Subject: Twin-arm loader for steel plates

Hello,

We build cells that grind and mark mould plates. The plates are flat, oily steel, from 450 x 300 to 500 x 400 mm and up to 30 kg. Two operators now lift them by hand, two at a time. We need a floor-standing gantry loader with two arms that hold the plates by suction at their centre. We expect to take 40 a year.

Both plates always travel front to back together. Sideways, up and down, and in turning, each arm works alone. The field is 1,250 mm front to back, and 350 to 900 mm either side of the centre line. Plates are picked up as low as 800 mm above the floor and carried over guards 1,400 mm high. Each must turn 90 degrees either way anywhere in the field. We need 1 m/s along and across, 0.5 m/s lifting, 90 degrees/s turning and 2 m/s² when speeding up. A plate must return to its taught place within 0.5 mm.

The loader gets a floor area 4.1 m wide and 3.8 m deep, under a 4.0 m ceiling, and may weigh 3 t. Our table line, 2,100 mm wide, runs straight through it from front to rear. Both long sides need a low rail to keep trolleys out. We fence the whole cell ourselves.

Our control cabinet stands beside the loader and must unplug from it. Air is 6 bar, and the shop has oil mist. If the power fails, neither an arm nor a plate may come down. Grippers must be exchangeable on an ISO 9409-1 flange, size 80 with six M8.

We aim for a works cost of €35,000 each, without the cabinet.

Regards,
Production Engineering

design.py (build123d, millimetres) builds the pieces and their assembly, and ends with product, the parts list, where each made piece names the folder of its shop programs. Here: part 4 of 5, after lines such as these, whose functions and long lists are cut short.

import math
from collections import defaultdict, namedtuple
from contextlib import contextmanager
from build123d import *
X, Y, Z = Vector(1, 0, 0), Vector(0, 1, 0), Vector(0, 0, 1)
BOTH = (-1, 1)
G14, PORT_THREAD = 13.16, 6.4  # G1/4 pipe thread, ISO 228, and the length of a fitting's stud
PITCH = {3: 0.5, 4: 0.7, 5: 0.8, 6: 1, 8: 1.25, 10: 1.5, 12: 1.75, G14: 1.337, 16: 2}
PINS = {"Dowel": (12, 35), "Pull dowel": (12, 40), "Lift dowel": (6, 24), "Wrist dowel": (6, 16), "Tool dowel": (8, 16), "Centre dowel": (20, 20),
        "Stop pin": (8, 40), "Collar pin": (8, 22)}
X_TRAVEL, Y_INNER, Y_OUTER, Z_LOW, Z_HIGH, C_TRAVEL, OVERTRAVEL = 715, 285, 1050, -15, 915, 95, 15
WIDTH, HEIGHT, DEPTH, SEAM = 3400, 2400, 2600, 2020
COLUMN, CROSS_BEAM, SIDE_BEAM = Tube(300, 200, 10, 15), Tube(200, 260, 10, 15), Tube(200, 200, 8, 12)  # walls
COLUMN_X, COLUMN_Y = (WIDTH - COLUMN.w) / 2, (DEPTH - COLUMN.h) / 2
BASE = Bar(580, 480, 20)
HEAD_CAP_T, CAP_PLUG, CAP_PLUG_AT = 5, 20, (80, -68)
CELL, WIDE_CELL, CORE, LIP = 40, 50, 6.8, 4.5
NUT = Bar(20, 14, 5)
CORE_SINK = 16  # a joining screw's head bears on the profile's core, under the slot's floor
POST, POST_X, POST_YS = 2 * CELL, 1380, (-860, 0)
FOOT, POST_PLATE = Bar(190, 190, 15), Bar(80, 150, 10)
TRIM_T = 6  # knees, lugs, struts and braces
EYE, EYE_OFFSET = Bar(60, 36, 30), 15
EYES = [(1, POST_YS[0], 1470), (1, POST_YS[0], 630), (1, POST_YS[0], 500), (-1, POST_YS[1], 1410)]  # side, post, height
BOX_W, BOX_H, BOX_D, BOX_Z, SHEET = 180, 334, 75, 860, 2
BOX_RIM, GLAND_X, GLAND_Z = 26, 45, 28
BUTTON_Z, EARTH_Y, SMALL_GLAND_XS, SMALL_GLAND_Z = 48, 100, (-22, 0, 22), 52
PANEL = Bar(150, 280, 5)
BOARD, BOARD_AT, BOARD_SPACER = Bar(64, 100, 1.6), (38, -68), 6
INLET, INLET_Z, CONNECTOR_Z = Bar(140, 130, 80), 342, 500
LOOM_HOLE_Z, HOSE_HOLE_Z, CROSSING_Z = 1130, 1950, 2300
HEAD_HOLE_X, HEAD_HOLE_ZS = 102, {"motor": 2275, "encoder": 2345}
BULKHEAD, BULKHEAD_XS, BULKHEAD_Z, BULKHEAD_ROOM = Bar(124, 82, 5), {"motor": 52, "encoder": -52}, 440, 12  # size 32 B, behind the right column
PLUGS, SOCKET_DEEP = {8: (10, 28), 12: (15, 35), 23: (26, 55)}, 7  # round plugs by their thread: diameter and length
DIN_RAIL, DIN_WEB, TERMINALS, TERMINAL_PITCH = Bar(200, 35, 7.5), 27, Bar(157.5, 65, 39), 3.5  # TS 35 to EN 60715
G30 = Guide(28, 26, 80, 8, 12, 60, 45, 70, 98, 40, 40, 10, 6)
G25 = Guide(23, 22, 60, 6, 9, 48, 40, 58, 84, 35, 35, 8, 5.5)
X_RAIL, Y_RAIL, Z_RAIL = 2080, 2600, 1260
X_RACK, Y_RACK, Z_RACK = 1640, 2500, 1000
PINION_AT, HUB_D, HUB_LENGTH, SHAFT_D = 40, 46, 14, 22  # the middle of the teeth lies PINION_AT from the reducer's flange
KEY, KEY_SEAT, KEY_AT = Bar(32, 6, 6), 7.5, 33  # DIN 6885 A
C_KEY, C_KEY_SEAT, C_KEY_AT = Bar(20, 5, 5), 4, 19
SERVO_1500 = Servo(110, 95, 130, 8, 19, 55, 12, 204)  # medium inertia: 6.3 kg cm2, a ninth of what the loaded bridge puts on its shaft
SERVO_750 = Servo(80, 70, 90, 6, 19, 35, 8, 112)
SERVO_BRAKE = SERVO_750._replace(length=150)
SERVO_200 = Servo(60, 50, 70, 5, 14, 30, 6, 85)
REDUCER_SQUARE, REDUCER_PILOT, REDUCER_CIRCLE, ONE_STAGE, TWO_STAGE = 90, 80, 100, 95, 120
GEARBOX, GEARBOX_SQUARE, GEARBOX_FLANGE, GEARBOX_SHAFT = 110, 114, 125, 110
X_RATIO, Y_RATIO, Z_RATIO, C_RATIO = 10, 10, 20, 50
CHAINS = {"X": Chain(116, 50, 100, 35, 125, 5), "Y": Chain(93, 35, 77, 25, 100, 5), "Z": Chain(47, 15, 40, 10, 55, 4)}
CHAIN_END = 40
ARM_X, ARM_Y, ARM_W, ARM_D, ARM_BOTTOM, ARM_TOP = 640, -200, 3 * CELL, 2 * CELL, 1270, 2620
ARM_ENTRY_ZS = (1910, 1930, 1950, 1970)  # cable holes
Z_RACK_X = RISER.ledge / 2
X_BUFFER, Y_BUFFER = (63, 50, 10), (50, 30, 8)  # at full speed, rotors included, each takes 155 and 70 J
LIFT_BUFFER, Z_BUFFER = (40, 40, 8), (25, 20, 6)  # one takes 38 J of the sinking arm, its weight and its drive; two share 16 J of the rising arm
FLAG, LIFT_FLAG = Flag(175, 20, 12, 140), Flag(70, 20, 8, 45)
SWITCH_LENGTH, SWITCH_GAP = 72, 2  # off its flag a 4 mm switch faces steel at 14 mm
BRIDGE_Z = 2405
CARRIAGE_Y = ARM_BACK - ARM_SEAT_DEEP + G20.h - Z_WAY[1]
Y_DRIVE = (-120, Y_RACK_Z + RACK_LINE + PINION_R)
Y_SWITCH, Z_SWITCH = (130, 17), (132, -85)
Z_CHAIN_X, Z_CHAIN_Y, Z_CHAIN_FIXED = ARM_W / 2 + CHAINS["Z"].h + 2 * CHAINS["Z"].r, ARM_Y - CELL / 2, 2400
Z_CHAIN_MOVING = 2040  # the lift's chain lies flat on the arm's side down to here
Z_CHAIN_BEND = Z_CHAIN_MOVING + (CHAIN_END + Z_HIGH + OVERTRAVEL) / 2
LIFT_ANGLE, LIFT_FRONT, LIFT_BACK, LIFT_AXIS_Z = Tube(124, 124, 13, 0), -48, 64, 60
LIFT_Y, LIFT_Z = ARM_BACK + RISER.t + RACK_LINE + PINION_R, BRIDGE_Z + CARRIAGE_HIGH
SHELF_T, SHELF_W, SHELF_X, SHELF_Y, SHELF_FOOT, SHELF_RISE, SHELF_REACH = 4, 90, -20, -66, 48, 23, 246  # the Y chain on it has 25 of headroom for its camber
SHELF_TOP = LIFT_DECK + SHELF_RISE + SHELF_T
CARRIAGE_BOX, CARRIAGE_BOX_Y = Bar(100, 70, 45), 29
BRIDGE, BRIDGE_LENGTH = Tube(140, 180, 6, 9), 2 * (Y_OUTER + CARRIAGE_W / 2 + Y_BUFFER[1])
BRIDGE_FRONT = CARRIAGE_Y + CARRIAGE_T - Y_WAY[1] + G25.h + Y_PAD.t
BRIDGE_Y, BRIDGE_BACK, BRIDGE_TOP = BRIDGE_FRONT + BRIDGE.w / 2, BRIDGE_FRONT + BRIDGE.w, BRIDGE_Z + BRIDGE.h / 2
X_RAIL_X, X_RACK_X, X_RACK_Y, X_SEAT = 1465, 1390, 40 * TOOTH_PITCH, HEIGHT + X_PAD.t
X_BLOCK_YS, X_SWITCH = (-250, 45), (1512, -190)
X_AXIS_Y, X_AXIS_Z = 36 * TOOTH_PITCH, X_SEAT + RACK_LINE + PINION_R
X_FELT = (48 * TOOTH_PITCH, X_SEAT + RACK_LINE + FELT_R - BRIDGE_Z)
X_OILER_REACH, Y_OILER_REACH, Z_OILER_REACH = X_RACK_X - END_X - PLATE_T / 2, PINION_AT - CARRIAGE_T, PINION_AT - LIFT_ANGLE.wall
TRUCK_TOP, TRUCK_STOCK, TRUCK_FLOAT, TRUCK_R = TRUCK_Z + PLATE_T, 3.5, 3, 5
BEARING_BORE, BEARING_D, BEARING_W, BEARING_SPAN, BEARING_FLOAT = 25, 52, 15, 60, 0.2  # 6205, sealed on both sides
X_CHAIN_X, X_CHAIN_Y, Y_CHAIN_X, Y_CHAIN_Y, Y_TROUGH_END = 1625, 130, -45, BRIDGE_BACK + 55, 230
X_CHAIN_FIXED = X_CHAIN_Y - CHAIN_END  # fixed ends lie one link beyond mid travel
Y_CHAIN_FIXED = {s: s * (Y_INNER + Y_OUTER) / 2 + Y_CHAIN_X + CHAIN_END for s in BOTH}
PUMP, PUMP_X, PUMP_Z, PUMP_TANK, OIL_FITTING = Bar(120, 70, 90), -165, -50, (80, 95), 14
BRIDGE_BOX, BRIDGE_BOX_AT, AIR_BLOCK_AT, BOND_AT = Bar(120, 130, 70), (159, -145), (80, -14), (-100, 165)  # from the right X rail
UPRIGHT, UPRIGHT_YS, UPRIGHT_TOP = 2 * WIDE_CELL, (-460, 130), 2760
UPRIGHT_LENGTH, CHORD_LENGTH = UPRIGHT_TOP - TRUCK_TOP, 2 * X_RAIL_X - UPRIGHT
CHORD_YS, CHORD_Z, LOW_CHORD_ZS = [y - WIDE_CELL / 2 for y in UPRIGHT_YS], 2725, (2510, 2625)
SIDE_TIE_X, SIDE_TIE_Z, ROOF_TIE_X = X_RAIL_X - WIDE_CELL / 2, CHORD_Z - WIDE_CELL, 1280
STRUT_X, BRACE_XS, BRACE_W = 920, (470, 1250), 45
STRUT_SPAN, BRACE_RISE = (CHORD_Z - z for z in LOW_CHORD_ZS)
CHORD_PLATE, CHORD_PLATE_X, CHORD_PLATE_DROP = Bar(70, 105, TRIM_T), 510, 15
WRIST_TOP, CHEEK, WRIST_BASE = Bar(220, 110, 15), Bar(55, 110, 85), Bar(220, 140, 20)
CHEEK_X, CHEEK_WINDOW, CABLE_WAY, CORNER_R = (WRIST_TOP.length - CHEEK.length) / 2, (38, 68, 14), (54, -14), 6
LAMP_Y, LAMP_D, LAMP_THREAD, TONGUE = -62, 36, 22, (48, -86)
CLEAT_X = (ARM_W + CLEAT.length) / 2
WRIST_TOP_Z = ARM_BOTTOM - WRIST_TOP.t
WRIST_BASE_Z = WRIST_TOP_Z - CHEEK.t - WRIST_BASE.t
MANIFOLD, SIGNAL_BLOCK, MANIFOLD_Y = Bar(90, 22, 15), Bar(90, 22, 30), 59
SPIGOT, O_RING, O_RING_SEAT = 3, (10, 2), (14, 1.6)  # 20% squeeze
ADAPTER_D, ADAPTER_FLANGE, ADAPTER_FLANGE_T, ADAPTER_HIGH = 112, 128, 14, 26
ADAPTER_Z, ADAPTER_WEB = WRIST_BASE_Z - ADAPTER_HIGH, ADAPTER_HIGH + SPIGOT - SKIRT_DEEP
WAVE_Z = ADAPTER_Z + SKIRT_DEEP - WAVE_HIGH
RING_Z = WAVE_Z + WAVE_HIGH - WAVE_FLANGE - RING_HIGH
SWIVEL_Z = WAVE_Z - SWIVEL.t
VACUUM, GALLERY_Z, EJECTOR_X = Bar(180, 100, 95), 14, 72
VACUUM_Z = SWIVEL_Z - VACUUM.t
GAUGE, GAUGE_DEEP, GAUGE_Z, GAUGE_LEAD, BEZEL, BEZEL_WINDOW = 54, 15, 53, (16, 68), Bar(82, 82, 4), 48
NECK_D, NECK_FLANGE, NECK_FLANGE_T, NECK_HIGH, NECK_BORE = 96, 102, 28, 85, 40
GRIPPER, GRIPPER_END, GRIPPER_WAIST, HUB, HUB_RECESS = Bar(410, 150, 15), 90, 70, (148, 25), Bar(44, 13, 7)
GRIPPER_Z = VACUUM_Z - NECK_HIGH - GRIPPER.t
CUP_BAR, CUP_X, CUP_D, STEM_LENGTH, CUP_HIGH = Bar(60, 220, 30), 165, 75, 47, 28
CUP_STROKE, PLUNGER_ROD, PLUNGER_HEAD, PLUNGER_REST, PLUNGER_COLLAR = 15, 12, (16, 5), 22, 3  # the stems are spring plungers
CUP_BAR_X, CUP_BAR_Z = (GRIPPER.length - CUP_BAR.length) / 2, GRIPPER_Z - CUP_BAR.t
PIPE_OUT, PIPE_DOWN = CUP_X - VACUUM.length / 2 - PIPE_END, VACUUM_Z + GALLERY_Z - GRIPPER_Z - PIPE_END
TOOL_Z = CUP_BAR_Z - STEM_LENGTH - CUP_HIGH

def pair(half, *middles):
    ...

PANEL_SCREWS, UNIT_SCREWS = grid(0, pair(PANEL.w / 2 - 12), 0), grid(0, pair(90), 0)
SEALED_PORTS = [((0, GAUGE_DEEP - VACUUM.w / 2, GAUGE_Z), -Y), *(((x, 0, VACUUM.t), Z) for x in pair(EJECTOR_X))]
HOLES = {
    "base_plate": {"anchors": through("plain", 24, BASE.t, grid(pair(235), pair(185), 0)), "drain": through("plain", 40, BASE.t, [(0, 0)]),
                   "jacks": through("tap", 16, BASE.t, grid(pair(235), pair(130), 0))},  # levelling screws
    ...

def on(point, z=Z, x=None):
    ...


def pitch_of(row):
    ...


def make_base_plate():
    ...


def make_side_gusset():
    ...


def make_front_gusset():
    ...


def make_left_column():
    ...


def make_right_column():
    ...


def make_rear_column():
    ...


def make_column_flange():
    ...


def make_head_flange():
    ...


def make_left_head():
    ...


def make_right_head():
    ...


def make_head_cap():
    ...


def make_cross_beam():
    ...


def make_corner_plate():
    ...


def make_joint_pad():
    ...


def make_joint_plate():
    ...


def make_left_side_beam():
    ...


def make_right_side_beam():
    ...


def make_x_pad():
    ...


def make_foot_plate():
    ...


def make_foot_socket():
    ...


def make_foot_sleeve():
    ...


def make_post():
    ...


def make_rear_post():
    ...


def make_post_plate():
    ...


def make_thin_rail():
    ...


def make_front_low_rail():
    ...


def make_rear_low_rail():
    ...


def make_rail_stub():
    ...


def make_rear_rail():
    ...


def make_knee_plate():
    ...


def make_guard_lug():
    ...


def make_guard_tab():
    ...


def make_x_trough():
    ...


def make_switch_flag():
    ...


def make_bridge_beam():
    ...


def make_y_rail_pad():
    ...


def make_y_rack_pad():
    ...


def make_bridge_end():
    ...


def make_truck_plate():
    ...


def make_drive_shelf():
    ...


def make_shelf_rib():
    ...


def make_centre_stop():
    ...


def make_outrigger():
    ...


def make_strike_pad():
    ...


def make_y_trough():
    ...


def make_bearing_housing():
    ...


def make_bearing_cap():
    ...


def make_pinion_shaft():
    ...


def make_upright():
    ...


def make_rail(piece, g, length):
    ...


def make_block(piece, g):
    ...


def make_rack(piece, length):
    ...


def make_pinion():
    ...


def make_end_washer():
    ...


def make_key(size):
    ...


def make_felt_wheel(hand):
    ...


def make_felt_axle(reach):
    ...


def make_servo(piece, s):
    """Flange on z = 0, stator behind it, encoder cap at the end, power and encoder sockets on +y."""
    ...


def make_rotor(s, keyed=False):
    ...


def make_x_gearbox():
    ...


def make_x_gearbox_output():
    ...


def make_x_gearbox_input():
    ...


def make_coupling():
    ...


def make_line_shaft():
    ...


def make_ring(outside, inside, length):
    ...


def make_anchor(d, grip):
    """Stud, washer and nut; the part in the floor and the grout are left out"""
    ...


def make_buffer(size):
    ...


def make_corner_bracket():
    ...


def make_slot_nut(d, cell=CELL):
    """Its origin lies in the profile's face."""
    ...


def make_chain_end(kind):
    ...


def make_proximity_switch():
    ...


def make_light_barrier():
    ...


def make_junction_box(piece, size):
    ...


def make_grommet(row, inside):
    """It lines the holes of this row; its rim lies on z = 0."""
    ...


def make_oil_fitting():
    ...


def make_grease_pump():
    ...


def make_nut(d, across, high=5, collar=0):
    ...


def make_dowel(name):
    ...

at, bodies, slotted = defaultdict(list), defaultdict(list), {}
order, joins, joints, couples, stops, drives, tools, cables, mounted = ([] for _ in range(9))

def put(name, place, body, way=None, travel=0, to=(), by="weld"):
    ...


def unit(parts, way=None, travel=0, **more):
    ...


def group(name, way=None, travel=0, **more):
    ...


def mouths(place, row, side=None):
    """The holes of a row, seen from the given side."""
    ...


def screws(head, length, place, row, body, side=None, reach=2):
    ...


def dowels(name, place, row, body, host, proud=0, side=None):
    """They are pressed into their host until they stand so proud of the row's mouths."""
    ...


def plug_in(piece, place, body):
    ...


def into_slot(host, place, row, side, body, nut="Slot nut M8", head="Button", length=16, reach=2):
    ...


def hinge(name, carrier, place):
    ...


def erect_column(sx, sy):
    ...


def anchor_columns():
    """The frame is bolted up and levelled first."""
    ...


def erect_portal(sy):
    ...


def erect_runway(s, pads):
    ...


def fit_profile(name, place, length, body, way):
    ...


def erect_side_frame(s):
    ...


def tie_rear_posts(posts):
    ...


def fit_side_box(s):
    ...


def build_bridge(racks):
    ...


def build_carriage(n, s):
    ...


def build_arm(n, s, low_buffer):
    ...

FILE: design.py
def fit_c_drive(axis, adapter, wave, arm, hand):
    """The motor's shaft is keyed in the wave generator, and a set screw bears on the key."""
    rotor, deck, ring = f"{axis} rotor", adapter * on(Z * (ADAPTER_HIGH + SPIGOT), -Z, -X), wave * Pos(0, 0, RING_Z - WAVE_Z)
    put("Reducer adapter", adapter, arm, -Z, 10)
    _, hub, output = unit([("C reducer", wave, arm), ("C wave generator", deck, rotor), ("C flexspline", wave, hand)], -Z, 50)
    with group(f"{axis} collar", -Z, 50):
        collar = put("Reducer collar", ring, arm)
        pins = {s: dowels("Collar pin", ring, HOLES["reducer_collar"][s], arm, collar, 12)[0] for s in BOTH}
    screws("Cap", 65, ring, HOLES["reducer_collar"]["screws"], arm)
    with group(f"{axis} motor", Z, 60):
        motor = unit([("C servo", deck, arm), ("C rotor", deck, rotor)])
        put("C key", deck * on((-C_KEY_SEAT, 0, C_KEY_AT), -X, Z), rotor, X, 10)
    screws("Cap", 14, deck, HOLES["c_servo"]["screws"], arm)
    screws("Set", 4, deck, HOLES["c_wave_generator"]["set screw"], rotor, reach=60)
    screws("Set", 5, adapter, HOLES["reducer_adapter"]["plug"], arm, reach=10)
    hinge(rotor, arm, deck)
    couples.append({"follows": rotor, "drive": axis, "ratio": C_RATIO, "between": [hub, output], "unit": True})  # the rotor's axis points down: it turns against the output
    drives.append({"joint": axis, "by": motor, "rated": 22, "peak": 55, "speed": 90})
    return pins


def fit_cup(mouth, hand):
    """The work presses the plunger in against its spring."""
    body = f"plunger {len(at['Cup stem']) + 1}"
    stem, plunger = unit([("Cup stem", mouth, hand), ("Cup plunger", mouth, body)], -Z, 12)
    put("Suction cup", mouth * Pos(0, 0, STEM_LENGTH), body, -Z, 12)
    joints.append({"name": body, "type": "slide", "on": hand, "moves": body, "at": mouth.position, "axis": Z, "range": [0, CUP_STROKE], "holds_by": "load"})
    stops.extend({"joint": body, "at": end, "between": [plunger, stem]} for end in (0, CUP_STROKE))

def build_wrist(n, s):
    arm, hand, axis = f"arm {n}", f"gripper {n}", f"C{n}"

    def level(z, x=0, y=0):
        return Pos(s * ARM_X + x, ARM_Y + y, z)

    top, base, swivel, neck, hub = (level(z) for z in (WRIST_TOP_Z, WRIST_BASE_Z, SWIVEL_Z, VACUUM_Z - NECK_HIGH, GRIPPER_Z - HUB[1]))
    joints.append({"name": axis, "type": "hinge", "on": arm, "moves": hand, "at": level(WAVE_Z).position, "axis": Z, "range": pair(C_TRAVEL)})
    put("Wrist top", top, arm, -Z, 20)
    screws("Cap", 25, top, HOLES["wrist_top"]["arm"], arm)
    for d in BOTH:
        put("Arm cleat", level(ARM_BOTTOM, d * CLEAT_X), arm, d * X, 50)
        screws("Cap", 35, level(ARM_BOTTOM, d * CLEAT_X), HOLES["arm_cleat"]["screws"], arm)
    put("Grip lamp", level(ARM_BOTTOM, 0, LAMP_Y), arm, Z, 35)
    put("Lamp socket", level(WRIST_TOP_Z, 0, LAMP_Y) * Rot(X=180), arm, -Z, 20)
    with group(f"wrist {n}", -Z, 100):
        put("Wrist base", base, arm)
        pins = fit_c_drive(axis, level(ADAPTER_Z), level(WAVE_Z), arm, hand)
        for name, z in (("Air distributor", 0), ("Signal distributor", MANIFOLD.t)):
            manifold = base * Pos(0, MANIFOLD_Y, WRIST_BASE.t + z)
            put(name, manifold, arm, Y, 30)
        screws("Cap", 55, manifold, HOLES["signal_distributor"]["screws"], arm)
        plug_in("signal_distributor", manifold, arm)
        for d in BOTH:
            with group(f"cheek {n} {d}", Z, 20):
                place = level(WRIST_TOP_Z - CHEEK.t, d * CHEEK_X)
                cheek = put("Wrist cheek", place, arm)
                for end in ("top dowel", "foot dowel"):
                    dowels("Wrist dowel", place, HOLES["wrist_cheek"][end], arm, cheek, 7)
        screws("Cap", 25, base, HOLES["wrist_base"]["cheeks"], arm)
    screws("Cap", 30, top, HOLES["wrist_top"]["cheeks"], arm)
    holes = HOLES["swivel_block"]
    with group(f"swivel {n}", -Z, 30):
        block = put("Swivel block", swivel, hand)
        dowels("Centre dowel", swivel, holes["centre"], hand, block, 6)
        dowels("Wrist dowel", swivel, holes["dowels"], hand, block, 7)
        pin, = dowels("Stop pin", swivel, holes["stop"], hand, block, 20)
    screws("Cap", 35, swivel, holes["output"], hand, -Z)
    stops.extend({"joint": axis, "at": d * C_TRAVEL, "between": [pin, pins[d]]} for d in BOTH)  # they are the axis's zero marks too
    block, holes = level(VACUUM_Z), HOLES["vacuum_block"]
    with group(f"vacuum block {n}", -Z, 70):
        put("Vacuum block", block, hand)
        put("Gallery plug", mouths(block, holes["plug"]), hand, Z, 12)
        for port, out in SEALED_PORTS:
            put("O-ring", block * on(port, out) * Pos(0, 0, -O_RING_SEAT[1] / 2), hand, out, 20)
        gauge = block * on((0, -VACUUM.w / 2, GAUGE_Z), -Y, X)
        put("Vacuum switch", gauge, hand, -Y, 20)
        put("Bezel", gauge, hand, -Y, 10)
        screws("Button", 10, gauge, HOLES["bezel"]["screws"], hand)
        for d in BOTH:
            ejector = block * Pos(d * EJECTOR_X, 0, VACUUM.t)
            put("Ejector", ejector, hand, Z, 10)
            screws("Cap", 16, ejector, HOLES["ejector"]["screws"], hand)
            put("Pipe fitting", mouths(block, holes[d]), hand, d * X, 12)
            put("Vacuum pipe", block * on((d * (CUP_X - PIPE_OUT), 0, GALLERY_Z), Z, d * X), hand, d * X, 20)
    screws("Cap", 100, block, holes["bolts"], hand)
    with group(f"neck {n}", -Z, 20):
        spool = put("Neck", neck, hand)
        for end in ("pin", "frame pin"):
            dowels("Tool dowel", neck, HOLES["neck"][end], hand, spool, 7)
    screws("Cap", 90, neck, HOLES["neck"]["bolts"], hand)
    with group(f"cup frame {n}", -Z, 30):
        put("Gripper plate", level(GRIPPER_Z), hand)
        flange = put("Gripper hub", hub, hand, -Z, 20)
        screws("Cap", 35, hub, HOLES["gripper_hub"]["screws"], hand)
        for d in BOTH:
            cups, holes = level(CUP_BAR_Z) * on(d * X * CUP_BAR_X, Z, d * X), HOLES["cup_bar"]
            put("Cup bar", cups, hand, -Z, 10)
            for e in BOTH:
                put("Gallery plug", mouths(cups, holes[e]), hand, e * d * Y, 12)
            put("Pipe fitting", mouths(cups, holes["fitting"]), hand, Z, 30)
            put("Side stop", mouths(cups, holes["stop"]), hand, d * X, 20)
            for mouth in mouths(cups, holes["cups"]):
                fit_cup(mouth, hand)
        screws("Cap", 25, level(GRIPPER_Z), HOLES["gripper_plate"]["bars"], hand)
    screws("Cap", 45, hub, HOLES["gripper_hub"]["bolts"], hand)
    tools.append({"on": flange, "at": level(TOOL_Z).position, "payload_kg": 30})


def build_top_frame():
    chords = {}
    for out, y, low in zip(BOTH, CHORD_YS, LOW_CHORD_ZS):
        for name, z in (("Low chord", low), ("Top chord", CHORD_Z)):
            chords[y, name] = fit_profile(name, on((-CHORD_LENGTH / 2, y, z), X, out * Y), CHORD_LENGTH, "bridge", Z)
            for s in BOTH:
                put("Cap screw M10x110", on((s * (X_RAIL_X + UPRIGHT / 2 - CORE_SINK), y, z), s * X), "bridge", s * X, 130)
    put("Side tie", [on((x, UPRIGHT_YS[0] + UPRIGHT / 2, SIDE_TIE_Z), Y, X) for x in pair(SIDE_TIE_X)], "bridge", Z, 150)
    put("Roof tie", [on((x, CHORD_YS[0] + WIDE_CELL / 2, CHORD_Z), Y, X) for x in pair(ROOF_TIE_X)], "bridge", Z, 150)
    for s, upright, chord in zip(BOTH, UPRIGHT_YS, CHORD_YS):
        put("Cap screw M10x110", [on((x, upright + s * (UPRIGHT / 2 - CORE_SINK), SIDE_TIE_Z), s * Y) for x in pair(SIDE_TIE_X)], "bridge", s * Y, 130)
        lips = chord + s * (LIP * WIDE_CELL / CELL - WIDE_CELL / 2)  # the head lies in the slot, and at 20 N m presses its lips on the tie's solid core with 140 MPa
        put("Button screw M10x30", [on((x, lips, CHORD_Z), s * Y) for x in pair(ROOF_TIE_X)], "bridge", s * Y, 90)
    front, rear = CHORD_YS
    webs = [("Strut", front, (x, CHORD_Z - STRUT_SPAN / 2), Z) for x in pair(STRUT_X)]
    webs += [("Brace", rear, (s * (x - BRACE_RISE / 2), CHORD_Z - BRACE_RISE / 2), (s * X + Z).normalized()) for s in BOTH for x in BRACE_XS]
    for name, y, (x, z), rising in webs:
        place, row = on((x, y + WIDE_CELL / 2, z), Y, rising), HOLES[folder(name)]["screws"]
        put(name, place, "bridge", Y, 20)
        for chord, point in zip(("Low chord", "Top chord"), row.points):
            into_slot(chords[y, chord], place, row._replace(points=[point]), Y, "bridge", "Wide slot nut", length=20)
    for x in pair(CHORD_PLATE_X):
        place = on((x, front - WIDE_CELL / 2, CHORD_Z - CHORD_PLATE_DROP), -Y, X)
        put("Chord plate", place, "bridge", -Y, 20)
        into_slot(chords[front, "Top chord"], place, HOLES["chord_plate"]["screws"], -Y, "bridge", "Wide slot nut", length=20)


# ---- Cables and hoses. Fixed runs are tied to the frame every 300 mm; the ties aren't drawn

POWER, SIGNAL, AIR, BLACK, GREY, EARTH = "orange plastic", "green plastic", "#d8dde2 plastic", "black rubber", "#c9cacb plastic", "#a6c22e plastic"
NOUGHT = (0, 0, 0)
Lead = namedtuple("Lead", "d finish")
ARM_LEADS = {"signal": Lead(7, GREY), "air": Lead(6, AIR), "Y encoder": Lead(6, SIGNAL), "Y motor": Lead(9, POWER),
             "C encoder": Lead(6, GREY), "C motor": Lead(7, GREY), "Z encoder": Lead(6, SIGNAL), "Z motor": Lead(11, POWER)}  # from front to back in a Y chain
LEADS = ARM_LEADS | {"X encoder": Lead(6, SIGNAL), "X motor": Lead(9, POWER)}
WRIST_LEADS = ("signal", "air", "C encoder", "C motor")


def side_by_side(names, gap):
    """Where each lead lies from the middle of the row."""
    widths = [LEADS[name].d + gap for name in names]
    return {name: sum(widths[:k]) + (widths[k] - sum(widths)) / 2 for k, name in enumerate(names)}


X_LANES, Y_LANES, Z_LANES = (side_by_side(names, 2) for names in (LEADS, ARM_LEADS, WRIST_LEADS))
X_LAYER, SERVO_LANE, SUPPLY_LANE, BEAM_LANE, BEAM_LAYER = 8, -3, 38, 33, 6  # the left arm's leads are layer -1, the right arm's lie on them as layer 1
X_CHAIN_Z = TRUCK_TOP + TRIM_T + CHAINS["X"].h / 2 - CHAINS["X"].r


def lay(d, finish, *runs):
    """One cable through runs of (body, origin, corners); each corner is rounded to a little over three diameters, or to its fourth number."""
    corners = [(body, Vector(origin) + Vector(c[:3]), c[3] if len(c) > 3 else 3.4 * d) for body, origin, points in runs for c in points]
    ways = [(b[1] - a[1]).normalized() for a, b in zip(corners, corners[1:])]
    points = [[corners[0][0], corners[0][1], ways[0]]]
    for (body, corner, r), before, after in zip(corners[1:], ways, ways[1:]):
        setback = r * math.tan(math.radians(before.get_angle(after)) / 2)
        for point, way in ((corner - before * setback, before), (corner + after * setback, after)):
            if (point - points[-1][1]).dot(way) > 0.5:
                points.append([body, point, way])
    cables.append({"d": d, "finish": finish, "through": points + [[corners[-1][0], corners[-1][1], ways[-1]]]})


def lay_chain(kind, finish, loop):
    """An energy chain is drawn as its two side bands, with its bend at the far end of its roll; it has links, and the bend follows the slide at half speed"""
    c = CHAINS[kind]
    for lane in pair((c.w + c.inner_w) / 4):
        lay((c.w - c.inner_w) / 2, finish, *loop(lane))


def on_column(s, *corners):
    """A run at a front column, by distance out from its outer face."""
    return "frame", (s * WIDTH / 2, -COLUMN_Y, 0), [(s * out, y, z) for out, y, z in corners]


def lay_box_cables():
    g, gx, panel, strip = GLAND_Z, GLAND_X, SHEET + PANEL.t, TERMINALS.w / 2 - GLAND_X
    strip_low, strip_high = pair(TERMINALS.length / 2, BOX_Z)
    board_z, board_top, floor = BOX_Z + BOARD_AT[1], panel + BOARD_SPACER + BOARD.t + 3, BOX_Z - BOX_H / 2

    def to_board(y):
        return (SMALL_GLAND_Z, y, floor - 32), (SMALL_GLAND_Z, y, floor + 22), (board_top, y + BOARD_AT[0], board_z - 38)

    lay(14, BLACK, on_column(1, (g, -gx, CONNECTOR_Z + 16), (g, -gx, strip_low)))
    lay(5, BLACK, on_column(1, (g, strip, board_z + 28), (board_top, BOARD_AT[0] - 25, board_z + 28)))
    lay(5, BLACK, on_column(1, (BUTTON_Z, BOX_W / 2 - 38, BOX_Z), (BUTTON_Z - 3, strip, BOX_Z)))
    lay(5, BLACK, on_column(-1, (BUTTON_Z, BOX_W / 2 - 38, BOX_Z), (BUTTON_Z, 15, BOX_Z), (BUTTON_Z, 15, board_z + 10), (board_top, 15, board_z + 10)))
    lay(5, BLACK, on_column(-1, (g, 0, INLET_Z + INLET.w / 2), (g, 0, floor - 80), *to_board(0)))
    lay(12, AIR, on_column(-1, (g, -gx, INLET_Z + 53), (g, -gx, BOX_Z - 78)))
    riser = [(-195, 15, 1500), (-195, 15, SEAM + 110), (-195, -38, CROSSING_Z)]
    lay(6, BLACK, on_column(-1, (board_top, 22, board_z + 30), (board_top, 22, BOX_Z + 15), (g, 0, BOX_Z + 100), (g, 0, BOX_Z + 205), (g, -gx, LOOM_HOLE_Z), (-195, -gx, LOOM_HOLE_Z), *riser),
        on_column(1, *riser[::-1], (-195, gx - 11, LOOM_HOLE_Z), (g, gx - 11, LOOM_HOLE_Z), (g, 0, BOX_Z + 205), (g, 0, BOX_Z + 130), (g, strip - 10, strip_high)))
    eye_x = POST_X + CELL / 2 + EYE_OFFSET + EYE.length / 2
    for k, (s, post, z) in enumerate(EYES):
        x, y, run, lane = s * (eye_x + 20 + 5 * k), post - CELL - EYE.t / 2, 550 + 6 * k, SMALL_GLAND_XS[min(k, 2)]
        lay(4, GREY, ("frame", (0, 0, 0), [(s * eye_x, y, z), (x, y, z), (x, y, run), (x, -1085, run)]), on_column(s, (8, 115, run), (8, lane, run), (8, lane, floor - 85), *to_board(lane)))
    lug = PANEL_SCREWS[1][1] - 18  # earth leads: terminals to column, column to each cover
    lay(4, EARTH, on_column(1, (panel + 9, strip - 8, strip_low), (panel + 3, 0, BOX_Z - lug)))
    for s in BOTH:
        y, z = BOX_W / 2 - SHEET - 3, BOX_Z + s * (EARTH_Y - 18)
        lay(4, EARTH, on_column(s, (panel + 3, 0, BOX_Z + lug), (panel + 3, 0, BOX_Z + 88), (66, 22, BOX_Z + 70), (66, 45, z - s * 45), (BUTTON_Z, y, z - s * 30), (BUTTON_Z, y, z)))


def plug_ends(piece, name, origin):
    """Where the leads leave the plugs of a row of sockets."""
    row = HOLES[piece][name]
    return [tuple(Vector(origin) + point + row.out * PLUGS[row.d][1]) for point in row.points]


def x_loop(lane, layer=0):
    r = CHAINS["X"].r + layer * X_LAYER
    x, bend = X_CHAIN_X + lane, X_CHAIN_Y + X_TRAVEL + (CHAIN_END + OVERTRAVEL) / 2 + r
    return "frame", NOUGHT, [(x, bend, X_CHAIN_Z - r, r), (x, bend, X_CHAIN_Z + r, r)]


def to_bridge(dx, z, y, lane, layer):
    """Out of the right head, along the trough and round the X chain."""
    x, low = COLUMN_X + HEAD_HOLE_X + dx, X_CHAIN_Z - CHAINS["X"].r - layer * X_LAYER
    return ("frame", NOUGHT, [(x, y, z, 48), (x, -1020, z), (X_CHAIN_X + lane, -700, low)]), x_loop(lane, layer)


def from_connector(name, layer):
    """A servo's cable runs unbroken from its connector up the column, through the X chain and round to the beam."""
    kind = name.split()[1]
    half, rise, front, drop = {"motor": (6, 52, 0, 0), "encoder": (3.5, 12, -35, -9)}[kind]
    a, b, x = side_by_side([f"{axis} {kind}" for axis in "XZCY"], 0.8)[name], layer * half, BULKHEAD_XS[kind]
    lane, y = SERVO_LANE - X_LANES[name], BEAM_LANE + X_LANES[name]
    return (("frame", (COLUMN_X + a, -COLUMN_Y, 0), [(x, COLUMN.h / 2 + BULKHEAD_ROOM, BULKHEAD_Z + b), (x, b, BULKHEAD_Z + b, 48), (rise, b, SEAM + 60)]),
            *to_bridge(a, HEAD_HOLE_ZS[kind] + drop - b, front + b - COLUMN_Y, lane, layer),
            ("bridge", NOUGHT, [(X_CHAIN_X + lane, y, X_CHAIN_Z + CHAINS["X"].r + layer * X_LAYER, 38)]))


def on_beam(name, layer, x):
    return x, BEAM_LANE + X_LANES[name], BRIDGE_TOP + (2 + layer) * BEAM_LAYER


def lay_bridge_cables():
    g, gx, r, deck, end = GLAND_Z, GLAND_X, CHAINS["X"].r, TRUCK_TOP + TRIM_T, X_RAIL_X - UPRIGHT / 2
    box, mouth, supply, hole = (X_RAIL_X + BRIDGE_BOX_AT[0], BRIDGE_BOX_AT[1], deck), X_CHAIN_Y + CHAIN_END / 2, X_CHAIN_X + SUPPLY_LANE, HEAD_HOLE_ZS["encoder"]
    lay_chain("X", BLACK, lambda lane: (("frame", NOUGHT, [(X_CHAIN_X + lane, mouth, X_CHAIN_Z - r)]), x_loop(lane), ("bridge", NOUGHT, [(X_CHAIN_X + lane, mouth, X_CHAIN_Z + r)])))
    lay(14, BLACK, on_column(1, (g, -gx, BOX_Z + TERMINALS.length / 2), (g, -gx, LOOM_HOLE_Z + 3), (-165, -gx, LOOM_HOLE_Z + 3), (-165, -20, SEAM + 60)),
        *to_bridge(12, hole + 6, -1265, SUPPLY_LANE, 1), ("bridge", NOUGHT, plug_ends("bridge_box", "loom", box)))
    lay(12, AIR, on_column(-1, (g, 21 - gx, BOX_Z), (g, gx, BOX_Z), (g, gx, HOSE_HOLE_Z), (-150, gx, HOSE_HOLE_Z), (-150, -50, SEAM + 110), (-150, -50, CROSSING_Z)),
        on_column(1, (-240, -50, CROSSING_Z), (-150, -50, hole + 14)), *to_bridge(-1, hole + 14, -1215, SUPPLY_LANE, -1),
        ("bridge", NOUGHT, [(supply, AIR_BLOCK_AT[1], X_CHAIN_Z + r - X_LAYER), (X_RAIL_X + AIR_BLOCK_AT[0] + MANIFOLD.length / 2, AIR_BLOCK_AT[1], deck + MANIFOLD.t / 2)]))
    (_, y, z), x, lug = on_beam("X motor", 1, end), X_RAIL_X + BOND_AT[0], TRUCK_TOP + TRUCK_STOCK + 3
    lay(5, EARTH, *from_connector("X motor", 1), ("bridge", NOUGHT, [(x, y, z), (x, BOND_AT[1] - 35, lug), (x, BOND_AT[1] - 18, lug)]))
    socket_y, socket_x, over = X_AXIS_Y + GEARBOX_FLANGE + SERVO_1500.length - 20, SERVO_1500.square / 2 + 13, X_AXIS_Z + GEARBOX / 2 + 8
    for e, name in zip(BOTH, ("X encoder", "X motor")):
        x, out, z = 36 + 7 * e, 125 + 9 * e, X_AXIS_Z - 9 * e
        lay(*LEADS[name], *from_connector(name, -1), ("bridge", NOUGHT, [on_beam(name, -1, end), on_beam(name, -1, x), (x, 170, over), (x, 300, over), (out, 420, over),
                                                                         (out, socket_y, z), (socket_x, socket_y, z)]))
    *_, pump, switch = plug_ends("bridge_box", "leads", box)
    lay(4, BLACK, ("bridge", NOUGHT, [(*X_SWITCH, HEIGHT + FLAG.t + SWITCH_GAP + SWITCH_LENGTH + 10), (*X_SWITCH, switch[2]), switch]))
    x, y, z, felt_z, top = PUMP_X - PUMP.length / 2, BRIDGE_BACK + 16, BRIDGE_Z + PUMP_Z, BRIDGE_Z + X_FELT[1], BRIDGE_TOP + 2.5
    lay(4, BLACK, ("bridge", NOUGHT, [pump, (1470, *pump[1:]), (1340, -17, top), (x + 60, -17, top), (x - 20, -17, top + 13), (x - 20, y, top + 13), (x - 20, y, z + 20), (x, y, z + 20)]))
    for s in BOTH:  # lines to the felt wheels' hollow axles; the wheels of Y and Z are oiled by hand
        lay(4, AIR, ("bridge", NOUGHT, [(PUMP_X + s * PUMP.length / 2, y, z - 24), (s * 1250, y, z - 24), (s * 1250, X_FELT[0], z - 24), (s * 1250, X_FELT[0], felt_z),
                                        (s * (BRIDGE_LENGTH / 2 - OIL_FITTING), X_FELT[0], felt_z)]))


def lay_arm_cables(n, s):
    carriage, arm, hand = f"carriage {n}", f"arm {n}", f"gripper {n}"
    slide, axis, cy, cz = (s * ARM_X, 0, 0), (s * ARM_X, ARM_Y, 0), CHAINS["Y"], CHAINS["Z"]
    fixed, high, under, below = Y_CHAIN_FIXED[s], SHELF_TOP + cy.h / 2, LIFT_Z + 7, SHELF_TOP - SHELF_T - 5
    low, start = high - 2 * cy.r, fixed - 1.5 * CHAIN_END
    bend = min(s * Y_INNER, s * Y_OUTER) + Y_CHAIN_X - (CHAIN_END + OVERTRAVEL) / 2 - cy.r
    deck, rear, valve_z, outrigger = WRIST_BASE_Z + WRIST_BASE.t, MANIFOLD_Y + MANIFOLD.w / 2, SWIVEL_Z + 34, TRUCK_TOP + TRIM_T
    air_z, socket_z = deck + MANIFOLD.t / 2, WRIST_BASE_Z + SPIGOT + SERVO_200.length - 8
    box, block = (SHELF_X, CARRIAGE_BOX_Y, SHELF_TOP), (0, MANIFOLD_Y, deck + MANIFOLD.t)

    def y_loop(lane):
        return "bridge", NOUGHT, [(bend, Y_CHAIN_Y + lane, low, cy.r), (bend, Y_CHAIN_Y + lane, high, cy.r)]

    def z_loop(lane):
        up, down, y, top = Z_CHAIN_X - cz.h / 2, (ARM_W + cz.h) / 2, Z_CHAIN_Y + lane, Z_CHAIN_BEND + cz.r
        return (carriage, slide, [(up, y, Z_CHAIN_FIXED + 1.5 * CHAIN_END)]), (arm, slide, [(up, y, top, cz.r), (down, y, top, cz.r), (down, y, Z_CHAIN_MOVING + CHAIN_END / 2)])

    def to_carriage(name):
        """Along the beam, down behind it and round the Y chain."""
        y, lying = Y_CHAIN_Y + Y_LANES[name], on_beam(name, s, fixed + 430)
        return (("bridge", NOUGHT, [on_beam(name, s, 1350), lying, (fixed + 250, y, lying[2]), (fixed + 190, y, lying[2]), (fixed + 80, y, low), (start, y, low)]),
                y_loop(Y_LANES[name]), (carriage, slide, [(0, y, high)]))

    def forward(name, y, z=high):
        """Round to the front, beside the carriage box."""
        x = 124 + Y_LANES[name]
        return carriage, slide, [(x, Y_CHAIN_Y + Y_LANES[name], high), (x, y, z)]

    def to_wrist(name, inside, *tail):
        """Under the lift's reducer, through the Z chain, in at a grommet, and down the arm."""
        k, lane = WRIST_LEADS.index(name), Z_LANES[name]
        x, entry, turn, wall, slope = 76 + 12 * k, ARM_ENTRY_ZS[k], Z_CHAIN_FIXED - 50, ARM_W / 2 - 2, math.tan(math.radians(30))
        return ((carriage, slide, [(x, -50, under), (x, -165, under), (x, -165, turn), (Z_CHAIN_X - cz.h / 2, Z_CHAIN_Y + lane, turn)]), *z_loop(lane),
                (arm, axis, [((ARM_W + cz.h) / 2, lane - CELL / 2, entry + 55), (wall + 14, 0, entry + 14 * slope), (inside, 0, entry - (wall - inside) * slope),
                             (inside, 0, ARM_BOTTOM - 2), *((inside, *p) for p in tail)]))

    lay_chain("Y", BLACK, lambda lane: (("bridge", NOUGHT, [(start, Y_CHAIN_Y + lane, low)]), y_loop(lane), (carriage, slide, [(Y_CHAIN_X - CHAIN_END / 2, Y_CHAIN_Y + lane, high)])))
    lay_chain("Z", GREY, z_loop)
    y_socket, z_socket = CARRIAGE_Y - ONE_STAGE - SERVO_750.length + 20, Z_RACK_X + PINION_AT + TWO_STAGE + SERVO_BRAKE.length - 20
    reach = SERVO_750.square / 2 + 13
    for e, kind in zip(BOTH, ("encoder", "motor")):
        x, y, z = Y_DRIVE[0] + 9 * e, 45 - 5 * e, LIFT_Z + LIFT_AXIS_Z + 9 * e
        tails = {"Y": (forward(f"Y {kind}", y, below), (carriage, slide, [(x, y, below), (x, y_socket, below), (x, y_socket, BRIDGE_Z + Y_DRIVE[1] + reach)])),
                 "Z": ((carriage, slide, [(z_socket, Y_CHAIN_Y + Y_LANES[f"Z {kind}"], z, 140), (z_socket, LIFT_Y + reach, z)]),),
                 "C": (forward(f"C {kind}", 20), *to_wrist(f"C {kind}", -2 - 7 * e, (37, socket_z + 14), (37, socket_z)))}
        for servo, tail in tails.items():
            name = f"{servo} {kind}"
            lay(*LEADS[name], *from_connector(name, s), *to_carriage(name), *tail)
    source = plug_ends("bridge_box", "leads", (X_RAIL_X + BRIDGE_BOX_AT[0], BRIDGE_BOX_AT[1], outrigger))[s < 0]
    (inlet, outlet), ((x, y, z),) = plug_ends("carriage_box", "leads", box), plug_ends("signal_distributor", "lead", block)
    lay(*LEADS["signal"], ("bridge", NOUGHT, [source, (1470, *source[1:])]), *to_carriage("signal"), forward("signal", *inlet[1:]), (carriage, slide, [inlet]))
    lay(*LEADS["signal"], (carriage, slide, [outlet, (94, *outlet[1:])]), *to_wrist("signal", x, (y + 26, z + 52), (y + 26, z), (y, z)))
    source = (X_RAIL_X + AIR_BLOCK_AT[0] - MANIFOLD.length / 2, AIR_BLOCK_AT[1] - 5.5 * s, outrigger + MANIFOLD.t / 2)
    lay(*LEADS["air"], ("bridge", NOUGHT, [source, (1470, *source[1:])]), *to_carriage("air"), forward("air", 20), *to_wrist("air", 13, (112, air_z + 72), (112, air_z), (rear, air_z)))
    plug, front = SWITCH_GAP + SWITCH_LENGTH + 10, ARM_Y + CELL / 2
    starts = (Y_SWITCH[0], BRIDGE_FRONT - FLAG.t - plug, BRIDGE_Z + Y_SWITCH[1]), (ARM_W / 2 + LIFT_FLAG.t + plug, front, BRIDGE_Z + Z_SWITCH[1])
    for source, corner, x, end in zip(starts, (Y_SWITCH[0], 172), (150, 160), plug_ends("carriage_box", "switches", box)):
        lay(4, BLACK, (carriage, slide, [source, (corner, front, source[2]), (x, front, under), (x, -35, under), (x, -35, end[2]), (x, *end[1:]), end]))
    (x, y, z), = plug_ends("signal_distributor", "lamp", block)
    lay(4, BLACK, (arm, axis, [(0, LAMP_Y, WRIST_TOP_Z - 52), (0, LAMP_Y, deck + 10), (x, LAMP_Y, deck + 10), (x, y - 20, z), (x, y, z)]))
    left, middle, right = plug_ends("signal_distributor", "gripper", block)
    for e, end in zip(BOTH, (left, right)):
        for d, finish, (x, y, z), dz in ((6, AIR, (end[0], rear, air_z), 5), (4, BLACK, end, -5)):
            lay(d, finish, (arm, axis, [(x, y, z), (x, 170 - dz, z, 60)]), (hand, axis, [(e * EJECTOR_X, 170 - dz, valve_z + dz, 60), (e * EJECTOR_X, 28, valve_z + dz)]))
    lead_z = VACUUM_Z + GAUGE_LEAD[1]
    lay(4, BLACK, (arm, axis, [middle, (0, 180, middle[2], 60)]), (hand, axis, [(GAUGE_LEAD[0], 180, lead_z, 60), (GAUGE_LEAD[0], GAUGE_DEEP - VACUUM.w / 2, lead_z)]))


def assemble():
    for sy in BOTH:
        for sx in BOTH:
            erect_column(sx, sy)
    pads = {sy: erect_portal(sy) for sy in BOTH}
    racks = {s: erect_runway(s, pads) for s in BOTH}
    anchor_columns()
    tie_rear_posts({s: erect_side_frame(s) for s in BOTH})
    build_bridge(racks)
    for n, s in enumerate(BOTH, 1):
        build_arm(n, s, build_carriage(n, s))
        build_wrist(n, s)
        lay_arm_cables(n, s)
    build_top_frame()
    for s in BOTH:
        fit_side_box(s)
    lay_box_cables()
    lay_bridge_cables()


# ---- The parts list

def folder(name):
    return name.lower().replace(" ", "_")


def thread(d, z0, z1, male=True, pitch=None):
    return {"male": male, "d": d, "pitch": pitch or PITCH[d], "from": (0, 0, z0), "to": (0, 0, z1)}


def tapped(name):
    rows = [row for row in HOLES.get(folder(name), {}).values() if row.kind in ("tap", "blind", "core")]
    return [{"male": False, "d": row.d, "pitch": pitch_of(row), "from": p, "to": Vector(p) - row.out * row.depth} for row in rows for p in row.points]


def bought(what, material, finish, grams, *threads):
    return {"bought": what, "material": material, "finish": finish, "grams": grams, **({"threads": list(threads)} if threads else {})}


S235, C45, DC01, EXTRUDED, MACHINED = "mild steel S235", "steel C45", "steel DC01", "aluminium 6063-T6", "aluminium 6061-T6"
WHITE, ANODISED, DARK, BRIGHT = "#e9e9e7 paint", "aluminium", "blackened steel", "steel"
MADE = {
    (S235, WHITE): ["Base plate", "Side gusset", "Front gusset", "Left column", "Right column", "Rear column", "Column flange", "Head flange", "Left head", "Right head",
                    "Head cap", "Cross beam", "Corner plate", "Joint pad", "Joint plate", "Left side beam", "Right side beam", "X pad", "Foot plate", "Bridge beam",
                    "Y rail pad", "Y rack pad", "Bridge end", "Truck plate", "Drive shelf", "Shelf rib", "Outrigger", "Lift bracket", "Arm cap", "Lifting boss", "Box shelf",
                    "Strike pad", "Centre stop", "X rack pad", "Joint ledge"],
    (S235, "#c9cacb paint"): ["Foot socket", "Foot sleeve"],
    (S235, "zinc steel"): ["Post plate", "Switch flag", "Bearing cap", "Stop dog", "Line shaft", "Lift flag", "Rack riser", "Joint shim", "Post shim"],
    (C45, "zinc steel"): ["Rail nut strip", "Rack nut strip"],
    (DC01, WHITE): ["Box tray", "Box cover", "X trough", "Y trough"],
    (C45, DARK): ["Pinion shaft", "Pinion spacer"],
    (EXTRUDED, ANODISED): ["Post", "Rear post", "Thin rail", "Front low rail", "Rear low rail", "Rail stub", "Rear rail", "Upright", "Top chord", "Low chord",
                           "Side tie", "Roof tie", "Arm", "Switch angle", "Chain angle"],
    (MACHINED, ANODISED): ["Knee plate", "Guard lug", "Guard tab", "Box panel", "Strut", "Brace", "Chord plate", "Bearing housing", "Carriage plate", "Buffer pillar", "Wrist top",
                           "Wrist cheek", "Wrist base", "Reducer adapter", "Swivel block", "Vacuum block", "Neck", "Gripper plate", "Gripper hub", "Cup bar", "Arm cleat"],
    (MACHINED, "black paint"): ["Bezel", "Reducer collar"],
    ("stainless steel 304", "stainless steel"): ["Vacuum pipe"],
    ("FR4", "green plastic"): ["Sensor board"],
}
X_MOTOR = "AC servo motor 1.5 kW 4.77 Nm 3000 rpm 400 V, frame 110, medium inertia, absolute encoder"
Y_MOTOR = "AC servo motor 750 W 2.39 Nm 3000 rpm 200 V, frame 80, absolute encoder"
Z_MOTOR = "AC servo motor 750 W 2.39 Nm 3000 rpm 200 V, frame 80, absolute encoder, 24 V holding brake 3.8 Nm"
C_MOTOR = "AC servo motor 200 W 0.64 Nm 3000 rpm 200 V, frame 60, keyed shaft, absolute encoder"
X_GEAR, Y_GEAR, Z_GEAR = "hypoid gearbox 10:1 with two outputs, size 110", "planetary reducer 10:1, size 90", "planetary reducer 20:1, size 90"
C_GEAR = "strain wave reducer 50:1, cup unit size 25 with crossed roller bearing, type CSF-25-50-2UH, keyed bore 14"
PLUNGER = f"spring plunger for a suction cup, G1/4, stroke {CUP_STROKE}, with its spring and seals inside"
CHAIN_RUNS = {"X": X_CHAIN_Y + X_TRAVEL - X_CHAIN_FIXED, "Y": Y_CHAIN_FIXED[1] - Y_INNER - Y_CHAIN_X, "Z": Z_CHAIN_MOVING + Z_HIGH - Z_CHAIN_FIXED}  # the ends at their farthest apart
CHAIN_LENGTHS = {kind: 10 * math.ceil((CHAIN_RUNS[kind] + OVERTRAVEL + math.pi * c.r) / 10) for kind, c in CHAINS.items()}
CHAIN_SETS = {kind: f"energy chain, inside {c.inner_w} x {c.inner_h}, bend radius {c.r}, {CHAIN_LENGTHS[kind]} long, with separators and both end brackets" for kind, c in CHAINS.items()}
OILERS = {kind: f"felt lubrication pinion, module 2, 18 teeth, {hand} hand, on its {axle} axle" for kind, hand, axle in (("X", "right", "long"), ("Y", "right", "short"), ("Z", "left", "medium"))}
BOUGHT = {
    "X servo": bought(X_MOTOR, "steel", "black paint", 4600), "X rotor": bought(X_MOTOR, "steel", BRIGHT, 2200),
    "Y servo": bought(Y_MOTOR, "steel", "black paint", 1700), "Y rotor": bought(Y_MOTOR, "steel", BRIGHT, 700),
    "Z servo": bought(Z_MOTOR, "steel", "black paint", 2300), "Z rotor": bought(Z_MOTOR, "steel", BRIGHT, 850),
    "C servo": bought(C_MOTOR, "steel", "black paint", 580), "C rotor": bought(C_MOTOR, "steel", BRIGHT, 220),
    "X gearbox": bought(X_GEAR, "aluminium", ANODISED, 5200), "X gearbox input": bought(X_GEAR, "steel", BRIGHT, 550), "X gearbox output": bought(X_GEAR, "steel", BRIGHT, 1650),
    "Y reducer": bought(Y_GEAR, "steel", ANODISED, 2300), "Y sun shaft": bought(Y_GEAR, "steel", BRIGHT, 300), "Y output shaft": bought(Y_GEAR, "steel", BRIGHT, 800),
    "Z reducer": bought(Z_GEAR, "steel", ANODISED, 3000), "Z sun shaft": bought(Z_GEAR, "steel", BRIGHT, 500), "Z output shaft": bought(Z_GEAR, "steel", BRIGHT, 800),
    "C reducer": bought(C_GEAR, "steel", DARK, 900), "C wave generator": bought(C_GEAR, "steel", BRIGHT, 200), "C flexspline": bought(C_GEAR, "steel", DARK, 400),
    "X rail": bought("profile rail HGR30 x 2080", "steel", BRIGHT, 9300), "X block": bought("linear guide block HGH30CA", "steel", BRIGHT, 880),
    "Y rail": bought("profile rail HGR25 x 2600", "steel", BRIGHT, 8350), "Y block": bought("linear guide block HGH25CA", "steel", BRIGHT, 510),
    "Z rail": bought("profile rail HGR20 x 1260", "steel", BRIGHT, 2780), "Z block": bought("linear guide block HGH20CA", "steel", BRIGHT, 300),
    **{f"{kind} rack": bought(f"helical rack, module 2, 24 x 24 x {length}, cross-drilled, hardened and ground", "steel", DARK, 4 * length) for kind, length in zip("XYZ", (X_RACK, Y_RACK, Z_RACK))},
    "Pinion": bought("helical pinion, module 2, 30 teeth, bore 22, case-hardened and ground", "steel", BRIGHT, 650),
    "Key": bought("parallel key DIN 6885 A 6x6x32", "steel", BRIGHT, 9), "C key": bought("parallel key DIN 6885 A 5x5x20", "steel", BRIGHT, 4),
    "End washer": bought("countersunk shaft end washer 36 x 6 for M8", "steel", DARK, 42),
    **{f"{kind} felt wheel": bought(what, "felt", "#b5382c plastic", 10) for kind, what in OILERS.items()},
    **{f"{kind} oiler axle": bought(OILERS[kind], "steel", BRIGHT, grams, thread(6, 0, -10)) for kind, grams in (("X", 130), ("Y", 35), ("Z", 55))},
    "Coupling": bought("bellows coupling with clamp hubs, 150 Nm, bores 22 and 40", "aluminium", ANODISED, 850),
    "Bearing inner ring": {"bought": "BEARING 6205"}, "Bearing outer ring": {"bought": "BEARING 6205"},
    **{name: {"bought": "ISO2338 {}x{}".format(*PINS[name])} for name in ("Dowel", "Lift dowel", "Wrist dowel", "Tool dowel", "Centre dowel")},
    "Pull dowel": bought("pull dowel ISO 8735 12x40, tapped M6", "steel", BRIGHT, 32),
    "Stop pin": bought("hardened pin ISO 8734 8x40", "steel", DARK, 16), "Collar pin": bought("hardened pin ISO 8734 8x22", "steel", DARK, 9),
    "Cap plug": bought("screw plug M20 x 1.5 with collar and hexagon head", "steel", "zinc steel", 120, thread(CAP_PLUG, 0, -10, pitch=1.5)),
    "Clinch nut": {"bought": "CLINCH M4"}, "Switch nut": {"bought": "ISO4035 M12x1"},
    "Lock nut M5": {"bought": "ISO7040 M5"}, "Lock nut M6": {"bought": "ISO7040 M6"}, "O-ring": {"bought": "ORING 10x2"},
    "Gallery plug": bought("taper plug DIN 906 M10 x 1, coated with sealant", "brass", "brass", 4, thread(10, 0, -8, pitch=1)),  # drawn without its taper
    "Oil fitting": bought("push-in fitting M6 for 4 mm tube", "brass", "chrome", 7, thread(6, 0, -4.5)),
    "Edge seal": bought("clip-on edge seal for 2 mm sheet, 320 long", "rubber EPDM", GREY, 18),
    "Earth lug": bought("toothed earth ring terminal M6, 2.5 to 6 mm2", "copper", "zinc steel", 2),
    **{f"{kind} {part}": bought(CHAIN_SETS[kind], "PA6", finish, grams) for part, masses in (("chain", (80, 40, 8)), ("chain end", (70, 40, 10)))
       for kind, finish, grams in zip("XYZ", ("black plastic", "black plastic", GREY), masses)},
    "Column anchor": bought("bonded floor anchor M20 with washer and nut", "steel", "zinc steel", 260),
    "Post anchor": bought("floor anchor M12 with washer and nut", "steel", "zinc steel", 60),
    **{f"{kind} buffer": bought(f"polyurethane buffer {d} x {high}, stud M{stud}", "polyurethane", "#d9d6cb plastic", grams, thread(stud, 0, -10))
       for kind, (d, high, stud), grams in zip(("X", "Y", "Z", "Lift"), (X_BUFFER, Y_BUFFER, Z_BUFFER, LIFT_BUFFER), (210, 95, 18, 75))},
    "Corner bracket": bought("die-cast corner bracket 40 x 40 for slot 8", "aluminium", "black paint", 60),
    "Slot nut M8": bought("T-slot nut, slot 8, M8", "steel", "zinc steel", 11, thread(8, -1, -LIP - NUT.t, False)),
    "Slot nut M6": bought("T-slot nut, slot 8, M6", "steel", "zinc steel", 13, thread(6, -1, -LIP - NUT.t, False)),
    "Slot nut M4": bought("T-slot nut, slot 8, M4", "steel", "zinc steel", 14, thread(4, -1, -LIP - NUT.t, False)),
    "Wide slot nut": bought("T-slot nut, slot 10, M8", "steel", "zinc steel", 20, thread(8, -1, -(LIP + NUT.t) * WIDE_CELL / CELL, False)),
    "Slot strip": bought("clip-in cover strip for slot 8", "PP", "black plastic", 20),
    "Proximity switch": bought("inductive proximity switch M12 x 1, 24 V, flush, 4 mm, with plug", "brass", "chrome", 40, thread(12, 0, SWITCH_LENGTH, pitch=1)),
    "Light barrier": bought("diffuse photoelectric sensor, 3 m, 24 V 1 W", "ABS", "black plastic", 80),
    "Bridge box": bought("24 V distributor box 120 x 130 x 70, one M23 and four M12 sockets", "aluminium", "#c9cacb paint", 1200),
    "Carriage box": bought("24 V distributor box 100 x 70 x 45, two M12 and two M8 sockets", "aluminium", "#c9cacb paint", 450),
    "Signal distributor": bought("24 V distributor, one M12 and four M8 sockets", "PA6", "#c9cacb plastic", 80),
    **{f"Plug M{d}": bought(f"keyed round plug M{d}, 24 V, with cable grip", "PA6", "black plastic", grams, thread(d, 0, 1 - SOCKET_DEEP, pitch=1)) for d, grams in zip(PLUGS, (5, 12, 60))},
    "Air distributor": bought("push-in air distributor block", "aluminium", ANODISED, 65),
    "DIN rail": bought("DIN rail TS 35 x 7.5, 200 long", "steel", "zinc steel", 70),
    "Terminal strip": bought("45 double-level terminal blocks 1.5 mm2, 500 V 16 A, with earth terminal and end stops", "PA6", "grey plastic", 450),
    "Grease pump": bought("automatic grease pump 24 V 10 W, 0.4 l, two outlets", "PA6", "grey plastic", 1400),
    "Column grommet": bought("grommet for a 40 hole", "rubber EPDM", "#c9cacb plastic", 9),
    "Head grommet": bought("grommet for a 50 hole", "rubber EPDM", "#c9cacb plastic", 10),
    "Arm grommet": bought("grommet for a 13 hole", "rubber EPDM", BLACK, 0.5),
    "Air regulator": bought("filter regulator G1/4, 10 bar, on its bracket", "aluminium", "grey paint", 380),
    "Air inlet": bought("inlet unit with air coupler, lockable hand valve and 24 V 1 W pressure switch", "aluminium", WHITE, 1800),
    "Power connector": bought("heavy-duty power inlet, size 32 B, 32 poles and earth, 500 V 16 A, EMC housing with earth and screen clamps, keyed", "aluminium", "grey paint", 950),
    "Encoder connector": bought("heavy-duty connector size 32 B, seven screened 8-pole inserts, 50 V 5 A, EMC housing, keyed", "aluminium", "grey paint", 950),
    "Signal connector": bought("angled signal connector, 61 poles, 24 V 3 A, keyed", "PA6", "black plastic", 200),
    "Cable gland": bought("cable gland M25 x 1.5", "PA6", "#c9cacb plastic", 18, thread(25, 0, -10, pitch=1.5)),
    "Gland nut": bought("gland lock nut M25 x 1.5", "PA6", "#c9cacb plastic", 3, thread(25, 0, 5, False, 1.5)),
    "Blanking plug": bought("blanking plug M25 x 1.5", "PA6", "#c9cacb plastic", 6, thread(25, 0, -10, pitch=1.5)),

    "Small plug": bought("blanking plug M12 x 1.5", "PA6", "#c9cacb plastic", 2, thread(12, 0, -10, pitch=1.5)),
    "Small gland": bought("cable gland M12 x 1.5", "PA6", "#c9cacb plastic", 4, thread(12, 0, -10, pitch=1.5)),
    "Small gland nut": bought("gland lock nut M12 x 1.5", "PA6", "#c9cacb plastic", 1, thread(12, 0, 5, False, 1.5)),
    "Stop button": bought("emergency stop button 22 mm, two NC contacts, 24 V", "PA6", "red plastic", 60, thread(22, 0, -14, pitch=1)),
    "Button nut": bought("ring nut M22 x 1", "PA6", "black plastic", 3, thread(22, 0, 5, False, 1)),
    "Conduit clip": bought("conduit clip 20", "PA6", "white plastic", 12),
    "Long conduit": bought("rigid conduit 20 x 820", "PVC", "white plastic", 100), "Short conduit": bought("rigid conduit 20 x 220", "PVC", "white plastic", 27),
    "Board spacer": bought("nylon spacer 6 x 3.2 x 6", "PA6", "white plastic", 0.2),
    "Grip lamp": bought("LED signal lamp 36 mm, 24 V 0.5 W, M22", "PC", "#dcdcdc plastic", 40, thread(LAMP_THREAD, 0, -WRIST_TOP.t - 12, pitch=1)),
    "Lamp socket": bought("screw-on connector for the M22 signal lamp", "PA6", "#a9abad plastic", 40, thread(LAMP_THREAD, 0, 14, False, 1)),
    "Ejector": bought("vacuum ejector with 24 V 1 W valves for suction (normally open) and blow-off, filter and check valve, -85 kPa", "aluminium", "#4a4c4f paint", 220),
    "Vacuum switch": bought("digital vacuum switch 24 V 1 W, panel type, sealed rear port", "PBT", "#dcdcdc plastic", 60),
    "Pipe fitting": bought("push-in fitting G1/4 for 12 mm pipe, with collet and captive seals", "brass", "chrome", 30, thread(G14, 0, -PORT_THREAD)),
    "Cup stem": bought(PLUNGER, "brass", "chrome", 50, thread(G14, 0, -PORT_THREAD)),
    "Cup plunger": bought(PLUNGER, "brass", "chrome", 35, thread(G14, STEM_LENGTH, STEM_LENGTH + PORT_THREAD)),
    "Suction cup": bought("suction cup 75 mm with a tread for oiled sheet, G1/4 insert with a flow valve that shuts when the cup is open", "rubber NBR", "#9a9c9e plastic", 50, thread(G14, 0, 9, False)),
    "Side stop": bought("stop screw M8 with polyurethane head", "steel", "zinc steel", 60, thread(8, 0, -14)),
}
STANDARDS = {"Cap": "ISO4762", "Button": "ISO7380", "Countersunk": "ISO10642", "Set": "ISO4026"}


def parts_list():
    pieces = {name: {"folder": folder(name), "material": material, "finish": finish} for (material, finish), names in MADE.items() for name in names} | BOUGHT
    pieces |= {name: {"bought": f"{STANDARDS[name.split()[0]]} {name.split()[-1]}"} for name in at if " screw M" in name}
    return {name: piece | ({"threads": tapped(name)} if tapped(name) else {}) for name, piece in pieces.items()}


if __name__ == "__main__":
    assemble()

    def copies(name, piece):
        return [place * piece for place in at[name]]

    assembly = Compound(children=[
        *copies("Base plate", make_base_plate()),  # Base plate
        *copies("Left column", make_left_column()),  # Left column
        *copies("Side gusset", make_side_gusset()),  # Side gusset
        *copies("Front gusset", make_front_gusset()),  # Front gusset
        *copies("Column flange", make_column_flange()),  # Column flange
        *copies("Column grommet", make_grommet(HOLES["right_column"]["looms"], 33)),  # Column grommet
        *copies("Column anchor", make_anchor(20, BASE.t)),  # Column anchor
        *copies("Right column", make_right_column()),  # Right column
        *copies("Rear column", make_rear_column()),  # Rear column
        *copies("Cross beam", make_cross_beam()),  # Cross beam
        *copies("Left head", make_left_head()),  # Left head
        *copies("Head flange", make_head_flange()),  # Head flange
        *copies("Joint pad", make_joint_pad()),  # Joint pad
        *copies("Right head", make_right_head()),  # Right head
        *copies("Head grommet", make_grommet(HOLES["right_head"]["looms"], 45)),  # Head grommet
        *copies("Corner plate", make_corner_plate()),  # Corner plate
        *copies("Head cap", make_head_cap()),  # Head cap
        *copies("X buffer", make_buffer(X_BUFFER)),  # X buffer
        *copies("Left side beam", make_left_side_beam()),  # Left side beam
        *copies("X pad", make_x_pad()),  # X pad
        *copies("Joint plate", make_joint_plate()),  # Joint plate
        *copies("Dowel", make_dowel("Dowel")),  # Dowel
        *copies("X rail", make_rail("x_rail", G30, X_RAIL)),  # X rail
        *copies("X rack", make_rack("x_rack", X_RACK)),  # X rack
        *copies("X block", make_block("x_block", G30)),  # X block
        *copies("Right side beam", make_right_side_beam()),  # Right side beam
        *copies("X trough", make_x_trough()),  # X trough
        *copies("X chain end", make_chain_end("X")),  # X chain end
        *copies("Lock nut M5", make_nut(5, 8, 4.7, 1.5)),  # Lock nut M5
        *copies("Switch flag", make_switch_flag()),  # Switch flag
        *copies("Foot plate", make_foot_plate()),  # Foot plate
        *copies("Foot sleeve", make_foot_sleeve()),  # Foot sleeve
        *copies("Foot socket", make_foot_socket()),  # Foot socket
        *copies("Post", make_post()),  # Post
        *copies("Post plate", make_post_plate()),  # Post plate
        *copies("Post anchor", make_anchor(12, FOOT.t)),  # Post anchor
        *copies("Thin rail", make_thin_rail()),  # Thin rail
        *copies("Corner bracket", make_corner_bracket()),  # Corner bracket
        *copies("Slot nut M8", make_slot_nut(8)),  # Slot nut M8
        *copies("Front low rail", make_front_low_rail()),  # Front low rail
        *copies("Rear post", make_rear_post()),  # Rear post
        *copies("Rail stub", make_rail_stub()),  # Rail stub
        *copies("Rear low rail", make_rear_low_rail()),  # Rear low rail
        *copies("Guard lug", make_guard_lug()),  # Guard lug
        *copies("Light barrier", make_light_barrier()),  # Light barrier
        *copies("Slot nut M6", make_slot_nut(6)),  # Slot nut M6
        *copies("Guard tab", make_guard_tab()),  # Guard tab
        *copies("Rear rail", make_rear_rail()),  # Rear rail
        *copies("Knee plate", make_knee_plate()),  # Knee plate
        *copies("Bridge beam", make_bridge_beam()),  # Bridge beam
        *copies("Y rail pad", make_y_rail_pad()),  # Y rail pad
        *copies("Y rack pad", make_y_rack_pad()),  # Y rack pad
        *copies("Drive shelf", make_drive_shelf()),  # Drive shelf
        *copies("Shelf rib", make_shelf_rib()),  # Shelf rib
        *copies("Bridge end", make_bridge_end()),  # Bridge end
        *copies("Truck plate", make_truck_plate()),  # Truck plate
        *copies("Strike pad", make_strike_pad()),  # Strike pad
        *copies("Centre stop", make_centre_stop()),  # Centre stop
        *copies("Y rack", make_rack("y_rack", Y_RACK)),  # Y rack
        *copies("Y rail", make_rail("y_rail", G25, Y_RAIL)),  # Y rail
        *copies("Y block", make_block("y_block", G25)),  # Y block
        *copies("Y trough", make_y_trough()),  # Y trough
        *copies("Y chain end", make_chain_end("Y")),  # Y chain end
        *copies("Grease pump", make_grease_pump()),  # Grease pump
        *copies("X gearbox", make_x_gearbox()),  # X gearbox
        *copies("X gearbox input", make_x_gearbox_input()),  # X gearbox input
        *copies("X gearbox output", make_x_gearbox_output()),  # X gearbox output
        *copies("X servo", make_servo("x_servo", SERVO_1500)),  # X servo
        *copies("X rotor", make_rotor(SERVO_1500)),  # X rotor
        *copies("Line shaft", make_line_shaft()),  # Line shaft
        *copies("Coupling", make_coupling()),  # Coupling
        *copies("Bearing housing", make_bearing_housing()),  # Bearing housing
        *copies("Pinion shaft", make_pinion_shaft()),  # Pinion shaft
        *copies("Bearing inner ring", make_ring(33.6, BEARING_BORE, BEARING_W)),  # Bearing inner ring
        *copies("Bearing outer ring", make_ring(BEARING_D, 34.1, BEARING_W)),  # Bearing outer ring
        *copies("Bearing cap", make_bearing_cap()),  # Bearing cap
        *copies("Key", make_key(KEY)),  # Key
        *copies("Pinion", make_pinion()),  # Pinion
        *copies("End washer", make_end_washer()),  # End washer
        *copies("Oil fitting", make_oil_fitting()),  # Oil fitting
        *copies("X oiler axle", make_felt_axle(X_OILER_REACH)),  # X oiler axle
        *copies("X felt wheel", make_felt_wheel(1)),  # X felt wheel
        *copies("Upright", make_upright()),  # Upright
        *copies("Proximity switch", make_proximity_switch()),  # Proximity switch
        *copies("Switch nut", make_nut(12, 18, 6)),  # Switch nut
        *copies("Outrigger", make_outrigger()),  # Outrigger
        *copies("Bridge box", make_junction_box("bridge_box", BRIDGE_BOX)),  # Bridge box
